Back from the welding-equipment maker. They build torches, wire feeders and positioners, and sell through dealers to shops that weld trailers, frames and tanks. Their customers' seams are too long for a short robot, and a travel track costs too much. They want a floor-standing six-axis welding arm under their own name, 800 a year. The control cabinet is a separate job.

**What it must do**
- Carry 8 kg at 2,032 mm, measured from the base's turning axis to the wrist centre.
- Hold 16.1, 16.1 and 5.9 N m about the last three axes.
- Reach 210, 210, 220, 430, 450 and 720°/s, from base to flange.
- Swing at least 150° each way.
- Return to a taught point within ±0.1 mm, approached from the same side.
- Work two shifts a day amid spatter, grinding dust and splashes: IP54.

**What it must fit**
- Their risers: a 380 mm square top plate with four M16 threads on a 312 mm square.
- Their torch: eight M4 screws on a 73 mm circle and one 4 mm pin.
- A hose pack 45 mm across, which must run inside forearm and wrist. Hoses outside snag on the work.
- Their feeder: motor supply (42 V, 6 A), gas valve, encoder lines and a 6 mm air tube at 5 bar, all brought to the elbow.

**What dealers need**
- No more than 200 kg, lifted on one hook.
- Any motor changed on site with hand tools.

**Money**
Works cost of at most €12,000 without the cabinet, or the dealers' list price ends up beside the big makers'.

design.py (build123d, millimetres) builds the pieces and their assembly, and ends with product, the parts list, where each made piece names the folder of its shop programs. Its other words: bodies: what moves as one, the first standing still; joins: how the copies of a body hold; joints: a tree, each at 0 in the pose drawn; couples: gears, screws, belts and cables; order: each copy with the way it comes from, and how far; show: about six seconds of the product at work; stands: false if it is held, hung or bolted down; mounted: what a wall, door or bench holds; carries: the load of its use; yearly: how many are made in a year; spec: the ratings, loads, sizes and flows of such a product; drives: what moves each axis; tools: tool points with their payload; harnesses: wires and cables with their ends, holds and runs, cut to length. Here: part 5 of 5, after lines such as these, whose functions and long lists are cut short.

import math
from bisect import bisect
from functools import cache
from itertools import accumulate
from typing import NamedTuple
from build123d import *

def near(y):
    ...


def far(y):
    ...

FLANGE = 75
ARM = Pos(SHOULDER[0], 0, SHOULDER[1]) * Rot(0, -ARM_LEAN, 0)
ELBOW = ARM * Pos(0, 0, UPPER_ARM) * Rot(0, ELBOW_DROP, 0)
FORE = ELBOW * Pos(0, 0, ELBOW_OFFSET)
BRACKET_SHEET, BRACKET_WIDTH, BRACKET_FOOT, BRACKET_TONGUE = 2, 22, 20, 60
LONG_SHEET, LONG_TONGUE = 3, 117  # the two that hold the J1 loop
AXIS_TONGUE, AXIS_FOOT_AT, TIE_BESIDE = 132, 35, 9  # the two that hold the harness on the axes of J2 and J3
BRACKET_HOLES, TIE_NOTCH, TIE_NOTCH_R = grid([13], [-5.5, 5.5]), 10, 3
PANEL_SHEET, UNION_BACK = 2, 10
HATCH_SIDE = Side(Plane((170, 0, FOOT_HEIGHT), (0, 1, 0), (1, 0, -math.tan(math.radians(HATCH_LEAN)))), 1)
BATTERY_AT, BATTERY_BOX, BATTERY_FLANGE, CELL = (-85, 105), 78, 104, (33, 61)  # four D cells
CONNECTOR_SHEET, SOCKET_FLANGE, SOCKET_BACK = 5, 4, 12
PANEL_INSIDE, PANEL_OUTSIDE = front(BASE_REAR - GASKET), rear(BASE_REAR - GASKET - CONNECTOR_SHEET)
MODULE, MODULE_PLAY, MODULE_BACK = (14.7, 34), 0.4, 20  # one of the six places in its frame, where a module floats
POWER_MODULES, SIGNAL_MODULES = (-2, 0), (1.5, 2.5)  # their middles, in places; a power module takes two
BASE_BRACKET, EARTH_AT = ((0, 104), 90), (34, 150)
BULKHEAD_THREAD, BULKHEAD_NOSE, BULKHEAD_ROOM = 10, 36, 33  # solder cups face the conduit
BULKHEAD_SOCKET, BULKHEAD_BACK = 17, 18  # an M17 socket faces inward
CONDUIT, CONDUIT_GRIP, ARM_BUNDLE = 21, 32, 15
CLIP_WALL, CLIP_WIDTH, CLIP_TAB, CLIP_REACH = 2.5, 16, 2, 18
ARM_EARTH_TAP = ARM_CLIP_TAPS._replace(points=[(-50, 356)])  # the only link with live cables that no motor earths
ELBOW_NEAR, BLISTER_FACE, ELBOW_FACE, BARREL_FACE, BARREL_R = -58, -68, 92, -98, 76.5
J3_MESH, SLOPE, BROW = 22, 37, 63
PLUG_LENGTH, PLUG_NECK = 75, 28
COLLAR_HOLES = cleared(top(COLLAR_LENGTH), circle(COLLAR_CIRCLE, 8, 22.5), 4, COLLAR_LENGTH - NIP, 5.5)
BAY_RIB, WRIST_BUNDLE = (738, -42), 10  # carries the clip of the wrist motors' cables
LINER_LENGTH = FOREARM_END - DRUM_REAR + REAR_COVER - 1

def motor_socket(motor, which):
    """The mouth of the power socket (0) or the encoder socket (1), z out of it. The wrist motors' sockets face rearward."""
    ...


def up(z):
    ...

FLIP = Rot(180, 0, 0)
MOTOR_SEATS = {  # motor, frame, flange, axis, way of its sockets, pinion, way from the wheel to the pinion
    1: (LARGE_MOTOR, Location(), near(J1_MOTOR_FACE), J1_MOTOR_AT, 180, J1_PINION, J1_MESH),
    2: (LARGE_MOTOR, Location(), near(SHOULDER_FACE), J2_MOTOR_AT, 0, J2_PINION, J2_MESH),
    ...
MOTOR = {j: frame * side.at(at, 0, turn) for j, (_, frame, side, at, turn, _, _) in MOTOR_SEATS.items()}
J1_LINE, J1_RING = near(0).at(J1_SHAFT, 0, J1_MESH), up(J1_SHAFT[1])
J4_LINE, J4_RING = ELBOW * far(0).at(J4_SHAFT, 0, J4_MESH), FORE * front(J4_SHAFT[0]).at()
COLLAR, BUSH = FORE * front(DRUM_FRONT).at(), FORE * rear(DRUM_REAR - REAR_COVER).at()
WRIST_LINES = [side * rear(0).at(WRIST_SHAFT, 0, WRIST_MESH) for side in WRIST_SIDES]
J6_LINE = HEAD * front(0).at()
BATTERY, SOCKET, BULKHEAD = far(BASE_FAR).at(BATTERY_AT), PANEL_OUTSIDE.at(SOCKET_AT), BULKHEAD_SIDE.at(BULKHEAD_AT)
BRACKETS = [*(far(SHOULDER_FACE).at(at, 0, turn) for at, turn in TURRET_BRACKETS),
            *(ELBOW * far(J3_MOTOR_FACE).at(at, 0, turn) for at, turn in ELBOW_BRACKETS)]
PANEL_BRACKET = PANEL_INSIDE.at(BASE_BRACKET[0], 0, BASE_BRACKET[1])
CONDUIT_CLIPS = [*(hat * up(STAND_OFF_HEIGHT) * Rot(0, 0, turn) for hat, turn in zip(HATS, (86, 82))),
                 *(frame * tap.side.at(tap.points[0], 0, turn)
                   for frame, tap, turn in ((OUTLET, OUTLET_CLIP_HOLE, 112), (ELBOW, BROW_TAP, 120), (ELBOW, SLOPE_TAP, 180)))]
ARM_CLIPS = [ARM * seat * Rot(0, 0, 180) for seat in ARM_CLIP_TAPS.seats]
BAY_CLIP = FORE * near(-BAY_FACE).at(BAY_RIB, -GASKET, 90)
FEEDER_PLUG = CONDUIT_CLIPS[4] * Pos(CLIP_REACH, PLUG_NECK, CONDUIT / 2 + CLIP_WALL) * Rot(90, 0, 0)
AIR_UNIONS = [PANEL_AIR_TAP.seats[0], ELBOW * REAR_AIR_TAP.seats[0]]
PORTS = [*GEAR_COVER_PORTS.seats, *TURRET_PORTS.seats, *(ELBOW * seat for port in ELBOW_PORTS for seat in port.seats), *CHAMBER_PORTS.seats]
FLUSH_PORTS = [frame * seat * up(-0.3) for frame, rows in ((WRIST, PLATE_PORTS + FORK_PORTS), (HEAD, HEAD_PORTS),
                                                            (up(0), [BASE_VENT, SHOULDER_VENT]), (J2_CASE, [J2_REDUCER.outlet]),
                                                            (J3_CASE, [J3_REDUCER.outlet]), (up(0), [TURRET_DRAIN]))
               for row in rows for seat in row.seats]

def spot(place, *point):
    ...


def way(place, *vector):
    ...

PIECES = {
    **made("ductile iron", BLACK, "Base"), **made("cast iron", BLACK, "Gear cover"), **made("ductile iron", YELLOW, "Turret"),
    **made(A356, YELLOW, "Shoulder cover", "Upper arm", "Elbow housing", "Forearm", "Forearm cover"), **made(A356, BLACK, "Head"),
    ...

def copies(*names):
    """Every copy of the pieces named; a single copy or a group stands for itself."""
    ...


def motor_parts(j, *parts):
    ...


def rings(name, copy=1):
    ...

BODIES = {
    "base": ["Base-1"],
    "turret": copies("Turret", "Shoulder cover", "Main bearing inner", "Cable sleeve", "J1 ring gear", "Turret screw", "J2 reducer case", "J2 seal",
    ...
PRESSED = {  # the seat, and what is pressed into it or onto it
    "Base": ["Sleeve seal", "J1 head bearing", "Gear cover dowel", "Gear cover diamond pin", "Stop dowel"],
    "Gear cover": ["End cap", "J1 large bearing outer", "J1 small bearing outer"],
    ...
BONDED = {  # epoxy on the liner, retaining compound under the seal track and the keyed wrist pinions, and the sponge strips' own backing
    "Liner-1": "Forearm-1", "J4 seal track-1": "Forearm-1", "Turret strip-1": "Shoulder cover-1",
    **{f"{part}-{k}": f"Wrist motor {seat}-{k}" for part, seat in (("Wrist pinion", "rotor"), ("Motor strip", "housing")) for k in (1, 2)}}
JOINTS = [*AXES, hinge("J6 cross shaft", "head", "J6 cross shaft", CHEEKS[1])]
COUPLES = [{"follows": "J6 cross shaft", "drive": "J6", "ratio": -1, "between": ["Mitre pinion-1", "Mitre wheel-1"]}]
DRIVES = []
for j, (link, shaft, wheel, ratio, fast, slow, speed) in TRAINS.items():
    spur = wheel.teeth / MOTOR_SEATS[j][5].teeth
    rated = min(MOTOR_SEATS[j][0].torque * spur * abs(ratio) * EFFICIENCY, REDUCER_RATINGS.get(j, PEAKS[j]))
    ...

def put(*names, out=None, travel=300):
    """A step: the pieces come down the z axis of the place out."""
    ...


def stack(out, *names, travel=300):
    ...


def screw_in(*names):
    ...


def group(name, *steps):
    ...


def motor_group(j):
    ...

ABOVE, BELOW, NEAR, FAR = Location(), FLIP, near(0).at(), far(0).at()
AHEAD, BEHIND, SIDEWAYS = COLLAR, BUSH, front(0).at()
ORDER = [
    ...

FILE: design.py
    group("gear cover", put("Gear cover"), put(*rings("J1 large bearing"), out=FAR),
          group("J1 shaft", put("J1 hypoid pinion"), put("J1 key", out=J1_LINE * SIDEWAYS), *stack(NEAR, "J1 wheel", "J1 shim")),
          put("@J1 shaft", out=FAR),
          *stack(NEAR, "J1 spacer", rings("J1 small bearing"), "Lock nut", "End cap")),
    *stack(NEAR, ["Gear cover dowel", "Gear cover diamond pin"], "@gear cover"), *screw_in("Gear cover screw"),
    motor_group(1), put("@J1 motor", out=FAR, travel=350), *screw_in("J1 motor screw"),
    group("slewing ring", put(*rings("Main bearing")), *stack(ABOVE, "Main seal", "Turret dowel-1"),
          *stack(BELOW, "Turret dowel-2", "Cable sleeve")),
    # the turret lies upside down on the bench for these, and then goes on and comes off as one unit
    group("turret", put("Turret"), *stack(BELOW, "@slewing ring", "J1 ring gear", "Turret screw")),
    put("@turret", out=ABOVE), *screw_in("Main bearing screw"),
    {"put": ["J1 stop-1"], "path": [[0, 0, 11], [120, 0, 0]]}, {"put": copies("Stop screw"), "path": [[0, 0, 50], [80, 0, 0]]},
    *stack(NEAR, "Outlet bracket", "Outlet screw"), *screw_in("Outlet clip screw"),
    {"put": ["Conduit clip-3"], "path": [[0, 0, -9], [-150, 0, 0]]},
    {"put": ["Outlet nut-1"], "path": [[0, 0, -9], way(CONDUIT_CLIPS[2], -10, -100, 0)]},

    *(group(f"J{j} reducer", put(*(f"J{j} reducer {part}" for part in ("case", "carrier", "input"))), *stack(FAR, f"J{j} pipe", f"J{j} O-ring"),
            put(f"J{j} guard", out=NEAR)) for j in (2, 3)),
    group("upper arm", put("Upper arm"),
          *(step for j in (2, 3) for step in stack(FAR, f"J{j} carrier dowel", f"@J{j} reducer", f"J{j} carrier screw", f"J{j} wheel",
                                                   f"J{j} wheel screw"))),
    *stack(NEAR, "J2 case dowel", "@upper arm"), *screw_in("J2 case screw"),
    *stack(FAR, "J2 seal", "Flush plug-15", ["Long bracket-2", "Axis bracket-1"], "Turret bracket screw"),
    motor_group(2), put("@J2 motor", out=FAR), *screw_in("J2 motor screw"),

    group("elbow", put("Elbow housing"), put("J3 case dowel", out=NEAR)),

    *stack(FAR, "@elbow", "J3 case screw", "J3 seal", ["Axis bracket-2", "Tie bracket-1"], "Elbow bracket screw"),
    motor_group(3), put("@J3 motor", out=FAR), *screw_in("J3 motor screw"),

    group("J4 shaft", put("J4 hypoid pinion"), *stack(FAR, rings("J4 pinion bearing"), "J4 shim"), put("J4 key", out=J4_LINE * SIDEWAYS)),
    group("J4 plate", put("J4 motor plate"), put("J4 tail bearing", out=NEAR)),
    *stack(FAR, "@J4 shaft", "J4 retainer", "Retainer screw", "J4 wheel", "J4 nut", ["J4 plate dowel", "J4 plate diamond pin"],
           "@J4 plate", "J4 plate screw"),
    motor_group(4), put("@J4 motor", out=FAR), *screw_in("J4 motor screw"),
    group("collar", put("Collar"), put("Collar seal", out=AHEAD)),
    group("forearm", put("Forearm"), *stack(BEHIND, "J4 seal track", "@collar", rings("J4 bearing"), "J4 ring gear", "Forearm screw")),
    *stack(AHEAD, ["Collar dowel", "Collar diamond pin"], "@forearm"),
    *({"put": [f"Collar screw-{k + 1}"], "path": [way(COLLAR, 0, 0, 80), way(COLLAR, 4 * u, 4 * v, 0)]}
      for k, (u, v) in enumerate(COLLAR_HOLES.points)),
    put("Drum seal", out=BEHIND),

    *(step for j, side in ((5, -1), (6, 1)) for step in (
        motor_group(j), {"put": [f"@J{j} motor"], "path": [way(FORE, -30, 0, 0), way(FORE, 0, 100 * side, 0)]})),
    *stack(AHEAD, "Wrist motor screw", ["Fork dowel", "Fork diamond pin"]),
    *stack(NEAR, "Motor strip-1", "Forearm gasket-1"), *stack(FAR, "Motor strip-2", "Forearm gasket-2"),
    # the forearm's harness is laid here, in the open tube
    *stack(NEAR, "Bay clip", "Bay clip screw"),
    put("Liner", out=BEHIND, travel=LINER_LENGTH + 20),
    group("fork", put("Fork"),
          *(step for k in (1, 2) for step in (
              *stack(BEHIND, f"Needle bearing-{k}", f"J{k + 4} hypoid pinion", rings("Wrist shaft bearing", k), f"Ring nut-{k}", f"Wrist spacer-{k}"),
              put(f"Wrist key-{k}", out=WRIST_LINES[k - 1] * SIDEWAYS))),
          *stack(BEHIND, "Wrist plate", "Wrist wheel", "Wrist nut"),
          put("Cheek seal-1", out=NEAR), put("Cheek seal-2", out=FAR)),
    *stack(AHEAD, "@fork", "Fork screw"),
    group("head lid", put("Head lid"), *stack(NEAR, rings("Mitre bearing"), "Mitre pinion")),
    group("head", put("Head"), *stack(J6_LINE, "O-ring", "Mitre wheel", rings("J6 bearing"), "Head cap", "Cap screw", "Flange seal", "Tool flange",
                                      "Flange screw"),
          *stack(FAR, "Lid dowel", "@head lid", "Lid screw")),
    put("@head", out=AHEAD),
    *stack(NEAR, "Cheek shim-1", "Cheek seal track-1", rings("Cheek bearing"), "Cheek ring-1", "Near ring screw"),
    *stack(FAR, "Cheek shim-2", "Cheek seal track-2", rings("Cheek bearing", 2), "Cheek ring-2", "Far ring screw"),
    *(group(f"J{j} hub", put(f"J{j} ring gear"), put(f"J{j} hub dowel", out=side)) for j, side in ((5, FAR), (6, NEAR))),
    *stack(NEAR, "@J5 hub", "J5 hub screw", "Wrist gasket-1", "Wrist cover-1", "Near cheek screw"),
    *stack(FAR, "@J6 hub", "J6 hub screw", "Wrist gasket-2", "Wrist cover-2", "Far cheek screw"),

    group("connector panel", put("Connector panel"),
          *stack(SOCKET, ["Cabinet socket", "Power module", "Signal module"], "Socket screw", "Air union-1"),
          *stack(PANEL_BRACKET, "Long bracket-1", "Base bracket screw", "Earth screw")),
    *stack(FAR, "Battery holder", "Holder screw", "Cell", "Battery lid", "Battery screw"), *screw_in("Bonding screw"),
    put("Panel gasket", out=SOCKET), put("Arm earth screw", out=FAR),
    # the arm's harness is drawn in here; its clips and the panel close after it
    *stack(FAR, "Arm clip", "Arm clip screw"), *stack(SOCKET, "@connector panel", "Connector panel screw"),

    *stack(FAR, "Side gasket", "Side panel", "Side panel screw"), *stack(HATCH_SIDE.at(), "Hatch gasket", "Motor hatch", "Hatch screw"),
    group("shoulder cover", put("Shoulder cover"), put("Conduit bulkhead", out=BULKHEAD), put("Turret strip", out=BELOW)),
    put("@shoulder cover", out=FAR), *screw_in("Shoulder cover screw"),
    *stack(FAR, "Arm gasket", "Arm cover", "Arm cover screw", "Elbow gasket", "Elbow cover", "Elbow cover screw", "Forearm cover-2",
           "Far cover screw"), *stack(NEAR, "Forearm cover-1", "Near cover screw"),
    group("rear cover", put("Rear cover"), put("Air union-2", out=BEHIND)),
    *stack(BEHIND, "@rear cover", "Rear cover screw", "Liner bush", "Bush screw"),
    *(put(f"Grease plug-{k + 1}", out=port, travel=40) for k, port in enumerate(PORTS)),  # as each gear room is filled
    *(put(f"Flush plug-{k + 1}", out=port, travel=40) for k, port in enumerate(FLUSH_PORTS[:-1])),
    *(step for k in (1, 2) for step in (
        group(f"stand-off {k}", put(f"Stand-off-{k}"), *stack(NEAR, f"Conduit clip-{k}", f"Conduit clip screw-{k}"), put(f"Clip nut-{k}", out=FAR)),
        put(f"@stand-off {k}", out=NEAR))),
    *screw_in("Stand-off screw"),
    group("feeder plug", put("Conduit clip-5"), put("Feeder plug", out=FEEDER_PLUG)),
    *stack(CONDUIT_CLIPS[3], "Conduit clip-4", "Elbow clip screw-1"), *stack(CONDUIT_CLIPS[4], "@feeder plug", "Elbow clip screw-2")]


# ---------------------------------------------------------------- wiring, inside

# The cabinet (400 V three-phase, 1 kW on average) holds the six amplifiers, the brake outputs and the stop chain that cuts them.
#   Rail      Source                 Current    Feeds                         Conductors
#   400 V     amplifiers 1 and 2     5.6 A      J1 and J2 motors              U, V, W of 0.75 mm2, earth 0.75
#   400 V     amplifier 3            3.2 A      J3 motor                      U, V, W of 0.5, earth 0.75
#   400 V     amplifiers 4 to 6      1 - 1.6 A  J4, J5 and J6 motors          U, V, W of 0.34, earth 0.75
#   24 V      brake outputs 1 to 6   0.6 A      one spring brake each         2 x 0.25
#   5 V       encoder inputs 1 to 6  0.2 A      one absolute encoder each     two screened pairs of 0.14: supply and data
#   6 V       four D cells, fused    1 mA       the encoders' turn counters   2 x 0.14 each, spliced in the base
#   42 V      welding source         6 A        wire feeder's motor           2 x 1, on through the conduit
#   24 V      welding source         0.5 A      feeder's gas valve            2 x 0.25, likewise
#   5 V       welding source         0.2 A      feeder's encoder              two screened pairs of 0.14, likewise
# The joints are crossed by loose fine-stranded 600 V cores and thin pairs in a braided sleeve, which bear twist far better than round cables.
# Every screen has a pin of its own in each plug, and is earthed in the cabinet. The welding current has its own cable outside the arm.
# Each motor's earth core earths the link that carries it; the connector panel and the upper arm have lugs of their own.
POWER_CORES = [("U", "brown"), ("V", "black"), ("W", "grey"), ("PE", "green-yellow"), ("BK+", "red"), ("BK-", "blue")]
SCREENED_PAIRS = [[("+5V", "red"), ("0V", "blue"), ("SCREEN1", "black")], [("RD+", "green"), ("RD-", "yellow"), ("SCREEN2", "black")]]
BATTERY_CORES = [("BAT+", "pink"), ("BAT-", "grey")]
FEEDER_CORES = [("FEED+", "red", 1, 6), ("FEED-", "blue", 1, 6), ("GAS+", "white", 0.25, 0.5), ("GAS-", "brown", 0.25, 0.5)]  # mm2, A
PHASE_SIZES = {1: 0.75, 2: 0.75, 3: 0.5, 4: 0.34, 5: 0.34, 6: 0.34}
BRAKE_AMPS, ENCODER_AMPS, POWER_PINS, SIGNAL_PINS = 0.6, 0.2, 6, 8


def plug(on, by, place, **more):
    return {"on": on, "by": by, "at": spot(place), "out": way(place), "row": way(place, 1, 0, 0), **more}


def module(name, at, poles, amps):
    """The wires end in the crimp contacts of one of the cabinet socket's modules."""
    return plug("Cabinet socket-1", f"heavy-duty {poles}", SOCKET * Pos(at * MODULE[0], 0, -MODULE_BACK) * FLIP, drawn=name, amps=amps,
                keyed="its place in the frame", fitted_in_place=True)


def tie(bracket, place, beside, tongue=BRACKET_TONGUE):
    return {"tie": bracket, "at": spot(place, beside, 0, tongue - TIE_NOTCH), "along": way(place)}


def clip(name, place, d):
    return {"by": name, "at": spot(place, CLIP_REACH, 0, d / 2 + CLIP_WALL), "along": way(place, 0, 1, 0)}


def gland(name, mouth):
    return {"by": name, "at": spot(mouth, 0, 0, -4), "along": way(mouth)}


def sleeved(*via):
    return {"via": list(via), "cover": "braid"}


def core(net, start, end, size, colour, amps):
    return [net, "{}.{}".format(*start), "{}.{}".format(*end), f"{size} mm2 {colour} PTFE flex", amps]


def screened_pairs(unit, start, end):
    """An encoder's supply and data; start and end are a plug and the pins that come before."""
    return [{"kind": "2x0.14 screened robot cable", "d": 2.8, "from": start[0], "to": end[0],
             "cores": [[f"{unit} {net}", str(start[1] + pin), str(end[1] + pin), colour, 0 if "SCREEN" in net else ENCODER_AMPS]
                       for pin, (net, colour) in enumerate(pair, 3 * k + 1)]} for k, pair in enumerate(SCREENED_PAIRS)]


def motor_ends(j, place):
    """The power and the signal plug of an axis at the base, at the elbow's plug pair or at its motor, each with the pins that come before."""
    if place == "motor":
        return (f"M{j}", 0), (f"P{j}", 0)
    bank, before = ("wrist", j - 5) if place == "elbow" else ("major" if j < 4 else "minor", (j - 1) % 3)
    return (f"{bank} power", POWER_PINS * before), (f"{bank} signal", SIGNAL_PINS * before)


def motor_wires(j, *places):
    power, signal = zip(*(motor_ends(j, place) for place in places))
    loads = [(PHASE_SIZES[j], MOTOR_SEATS[j][0].amps)] * 3 + [(0.75, 0)] + [(0.25, BRAKE_AMPS)] * 2
    return [*(core(f"J{j} {net}", *((name, before + pin) for name, before in power), size, colour, amps)
              for pin, ((net, colour), (size, amps)) in enumerate(zip(POWER_CORES, loads), 1)),
            *(core(net, *((name, before + pin) for name, before in signal), 0.14, colour, 0.01)
              for pin, (net, colour) in enumerate(BATTERY_CORES, SIGNAL_PINS - 1))]


def encoder_pairs(j, *places):
    return screened_pairs(f"J{j}", *(motor_ends(j, place)[1] for place in places))


def battery_wires(pole, net, colour):
    """From one pole of the battery through its splice to each encoder's pins."""
    pins = [(name, before + SIGNAL_PINS - 2 + pole) for name, before in (motor_ends(j, "base")[1] for j in MOTOR)]
    return [core(net, ("splices", pole), pin, 0.14, colour, 0.01) for pin in (("battery", pole), *pins)]


def feeder_wires(*starts):
    return [core(net, start, ("feeder", pin), size, colour, amps) for pin, (start, (net, colour, size, amps)) in enumerate(zip(starts, FEEDER_CORES), 1)]


def wrist_plugs(side, other):
    """The plug pairs under the elbow cover, where the forearm's harness parts from the arm's."""
    return {f"wrist {kind}": plug("Elbow housing-1", by, ELBOW * side(ELBOW_FACE - 2).at(at, 0, turn), mates=f"{other}.wrist {kind}")
            for kind, by, at, turn in (("power", "Mini-Fit 2x6", (146, 37), SLOPE), ("signal", "Micro-Fit 2x8", (179, 73), BROW))}


INSERT = SOCKET * up(-SOCKET_BACK)
ARM_LEGS = [(j, "base", "motor" if j < 5 else "elbow") for j in MOTOR]
FOREARM_LEGS = [(j, "elbow", "motor") for j in (5, 6)]
MOTOR_PLUGS = {j: {f"{letter}{j}": plug(*motor_parts(j, part), by, MOTOR[j] * motor_socket(MOTOR_SEATS[j][0], k), keyed="label")
                   for k, (letter, part, by) in enumerate((("M", "brake", "Mini-Fit 2x3"), ("P", "encoder", "Micro-Fit 2x4")))} for j in MOTOR}
EARTH_HARNESS = {
    "name": "Earth", "after": "Earth screw-1",
    "ends": {"socket": plug("Cabinet socket-1", "ferrule", INSERT * Pos(50, -8) * FLIP),
             "panel": {"on": "Earth screw-1", "by": "ring M5", "at": spot(PANEL_INSIDE.at(EARTH_AT)), "out": [0, 0, -1], "row": [1, 0, 0]}},
    "runs": [["socket", 80, "panel"]],
    "wires": [["PE", "socket.1", "panel.1", "2.5 mm2 green-yellow"]]}
ARM_HARNESS = {
    "name": "Arm", "after": "Arm earth screw-1",
    "ends": {**{f"{bank} power": module(f"Power module-{k + 1}", POWER_MODULES[k], 20, 16) for k, bank in enumerate(("major", "minor"))},
             **{f"{bank} signal": module(f"Signal module-{k + 1}", SIGNAL_MODULES[k], 36, 4) for k, bank in enumerate(("major", "minor"))},
             "arm earth": {"on": "Arm earth screw-1", "by": "ring M6", "at": spot(ARM * ARM_EARTH_TAP.seats[0]), "out": way(ARM), "row": [0, 1, 0]},
             "battery": plug("Battery holder-1", "JST XH 2", BATTERY * up(-CELL[1]) * FLIP),
             "splices": {"by": "splice", "at": [-88, 36, 108], "along": [0, 1, 0], "row": [0, 0, 1], "pitch": 5},
             "feeder": plug("Conduit bulkhead-1", "M17 12", BULKHEAD * up(-BULKHEAD_BACK) * FLIP),
             **{name: plug(f"Air union-{k + 1}", "fitting", AIR_UNIONS[k] * up(-UNION_BACK) * FLIP) for k, name in enumerate(("air in", "air out"))},
             **MOTOR_PLUGS[1], **MOTOR_PLUGS[2], **MOTOR_PLUGS[3], **MOTOR_PLUGS[4], **wrist_plugs(far, "Forearm")},
    "holds": {"base": tie("Long bracket-1", PANEL_BRACKET, -11, LONG_TONGUE),
              "turret in": tie("Long bracket-2", BRACKETS[0], 14, LONG_TONGUE),
              "turret out": tie("Axis bracket-1", BRACKETS[1], -AXIS_FOOT_AT, AXIS_TONGUE),
              "arm low": clip("Arm clip-1", ARM_CLIPS[0], ARM_BUNDLE), "arm high": clip("Arm clip-2", ARM_CLIPS[1], ARM_BUNDLE),
              "elbow in": tie("Axis bracket-2", BRACKETS[2], -AXIS_FOOT_AT, AXIS_TONGUE), "elbow out": tie("Tie bracket-1", BRACKETS[3], 6),
              "branch": {"at": spot(ELBOW, 70, 150, 58), "along": way(ELBOW, 0.96, 0, 0.28)}},
    "runs": [*([f"{bank} {kind}", 142, [-105, y, 52], "base"] for bank in ("major", "minor") for kind, y in (("power", -20), ("signal", 22))),
             ["base", 82, [-92, 8, 94], "splices", 38, "battery"], ["air in", 166, "base"], ["base", 76, "M1"], ["base", 110, "P1"],
             sleeved("base", 505, [22, -4, 122], [28, -18, 215], [-8, -22, 315], "turret in"),
             ["turret in", 155, [42, 155, 380], [66, 148, 420], "M2"], ["turret in", 170, [36, 170, 385], [62, 184, 425], "P2"],
             ["turret in", 125, [8, 168, 380], "feeder"],
             sleeved("turret in", 240, [48, 172, 362], [96, 188, 398], [88, 175, 440], "turret out"),
             sleeved("turret out", 605, spot(ARM, 0, 0, 0), spot(ARM, 3, -85, -8), spot(ARM, -12, -145, 45), spot(ARM, -42, -145, 180), "arm low"),
             sleeved("arm low", 222, "arm high"), ["arm low", 130, spot(ARM, -60, -140, 385), spot(ARM, -50, -155, 400), "arm earth"],
             sleeved("arm high", 585, spot(ARM, -45, -165, 690), spot(ARM, -15, -175, 790), spot(ARM, 0, -120, 842), spot(ARM, 0, -40, 840),
                     "elbow in"),
             ["elbow in", 70, "M3"], ["elbow in", 65, "P3"], sleeved("elbow in", 120, spot(ELBOW, 14, 135, 24), "branch"),
             ["branch", 115, "M4"], ["branch", 130, "P4"], ["branch", 110, "wrist power"], ["branch", 140, "wrist signal"],
             ["branch", 225, spot(ELBOW, 150, 150, 72), spot(ELBOW, 170, 95, 72), "elbow out"],
             ["elbow out", 160, spot(ELBOW, 134, 0, 100), spot(ELBOW, 136, 30, 145), "air out"]],
    "wires": [core("PE", ("major power", 19), ("arm earth", 1), 1, "green-yellow", 0),
              *feeder_wires(("minor power", 19), ("minor power", 20), ("minor signal", 31), ("minor signal", 32)),
              *(wire for leg in ARM_LEGS for wire in motor_wires(*leg)),
              *(wire for pole, (net, colour) in enumerate(BATTERY_CORES, 1) for wire in battery_wires(pole, net, colour))],
    "cables": [*(pair for leg in ARM_LEGS for pair in encoder_pairs(*leg)),
               *screened_pairs("FEED", ("minor signal", 3 * SIGNAL_PINS), ("feeder", len(FEEDER_CORES))),
               {"kind": "PU hose 6x4", "d": 6, "from": "air in", "to": "air out"}]}
FOREARM_HARNESS = {
    "name": "Forearm", "after": "Forearm gasket-2",
    "ends": {**wrist_plugs(near, "Arm"), **MOTOR_PLUGS[5], **MOTOR_PLUGS[6]},
    "holds": {"elbow out": tie("Tie bracket-1", BRACKETS[3], -6), "bay": clip("Bay clip-1", BAY_CLIP, WRIST_BUNDLE)},
    "runs": [["wrist power", 65, "elbow out"], ["wrist signal", 75, "elbow out"],
             sleeved("elbow out", 825, spot(ELBOW, 128, -6, 100), spot(ELBOW, 122, -6, 140), spot(FORE, 165, 0, -35), spot(FORE, 300, 0, -38),
                     spot(FORE, 630, -7, -35), "bay"),
             ["bay", 101, "M5"], ["bay", 69, "P5"], ["bay", 149, spot(FORE, 785, 0, -37), "M6"], ["bay", 134, spot(FORE, 768, 0, -32), "P6"]],
    "wires": [wire for leg in FOREARM_LEGS for wire in motor_wires(*leg)],
    "cables": [pair for leg in FOREARM_LEGS for pair in encoder_pairs(*leg)]}
CONDUIT_HARNESS = {
    "name": "Conduit",
    "ends": {"turret": plug("Conduit bulkhead-1", "solder", BULKHEAD * up(BULKHEAD_NOSE - BULKHEAD_ROOM), pitch=2),
             "feeder": plug("Feeder plug-1", "mould", FEEDER_PLUG * up(PLUG_LENGTH - CONDUIT_GRIP))},
    "holds": {"gland": gland("Conduit bulkhead-1", BULKHEAD * up(BULKHEAD_NOSE)), "plug": gland("Feeder plug-1", FEEDER_PLUG * up(PLUG_LENGTH)),
              **{name: clip(f"Conduit clip-{k + 1}", CONDUIT_CLIPS[k], CONDUIT)
                 for k, name in enumerate(("arm low", "arm high", "shoulder", "elbow"))}},
    "runs": [{"via": ["turret", 28, "gland", 465, [-210, 104, 380], [-205, 28, 364], [-120, -88, 346], "shoulder",
                      455, [88, -213, 380], [89, -249, 438], [9, -260, 546], "arm low",
                      511, spot(ARM, -62, -272, 470), "arm high",
                      466, *(spot(ELBOW, *at) for at in [(-20, -258, -12), (110, -215, 22), (175, -135, 35)]), "elbow",
                      212, *(spot(ELBOW, *at) for at in [(216, -5, 74), (200, 14, 45), (166, 0, 14)]), "plug", 28, "feeder"], "cover": "conduit 15"}],
    "wires": feeder_wires(*(("turret", pin + 1) for pin in range(len(FEEDER_CORES)))),
    "cables": screened_pairs("FEED", ("turret", len(FEEDER_CORES)), ("feeder", len(FEEDER_CORES)))}

product = {
    "name": "Six-axis long-reach welding arm",
    "yearly": 800,
    "pieces": PIECES,
    "bodies": BODIES,
    "joins": [[part, *copies(seat), "press"] for seat, parts in PRESSED.items() for part in copies(*parts)]
    + [[part, seat, "glue"] for part, seat in BONDED.items()]
    + [["Feeder plug-1", "Conduit clip-5", "clamp"], ["Circlip-1", "Base-1", "snap"]],
    "joints": JOINTS,
    "couples": COUPLES,
    "drives": DRIVES,
    "tools": [{"on": "Tool flange-1", "at": spot(J6_LINE, 0, 0, FLANGE), "payload_kg": 8}],
    "order": ORDER,
    "harnesses": [EARTH_HARNESS, ARM_HARNESS, FOREARM_HARNESS, CONDUIT_HARNESS],
    "show": [{"move": {"J1": -45, "J2": 40, "J3": -10, "J4": 0, "J5": -45, "J6": 0}, "seconds": 1.3},
             {"move": {"J1": -20, "J2": 32, "J3": -22, "J4": 35, "J5": -50, "J6": -120}, "seconds": 1.1, "steady": True},
             {"move": {"J1": 10, "J2": 44, "J3": -4, "J4": -35, "J5": -45, "J6": -240}, "seconds": 1.1, "steady": True},
             {"move": {"J1": 50, "J2": 15, "J3": 15, "J4": 100, "J5": 70, "J6": 240}, "seconds": 1.5},
             {"move": {"J1": 0, "J2": 0, "J3": 0, "J4": 0, "J5": 0, "J6": 0}, "seconds": 1.2}],
    "stands": False,
    "mounted": ["Base-1"],
    "carries": [{"on": ["Tool flange-1"], "newtons": 80}],
    "spec": {"grams": 180000, "ip": 54,
             "loads": [{"joint": joint, "newton_metres": moment} for joint, moment in (("J4", 16.1), ("J5", 16.1), ("J6", 5.9))],
             "flows": [{"of": "air", "bar": 5, "in": spot(AIR_UNIONS[0], 0, 0, 8), "out": spot(AIR_UNIONS[1], 0, 0, 8), "bore": 3.5}]}}
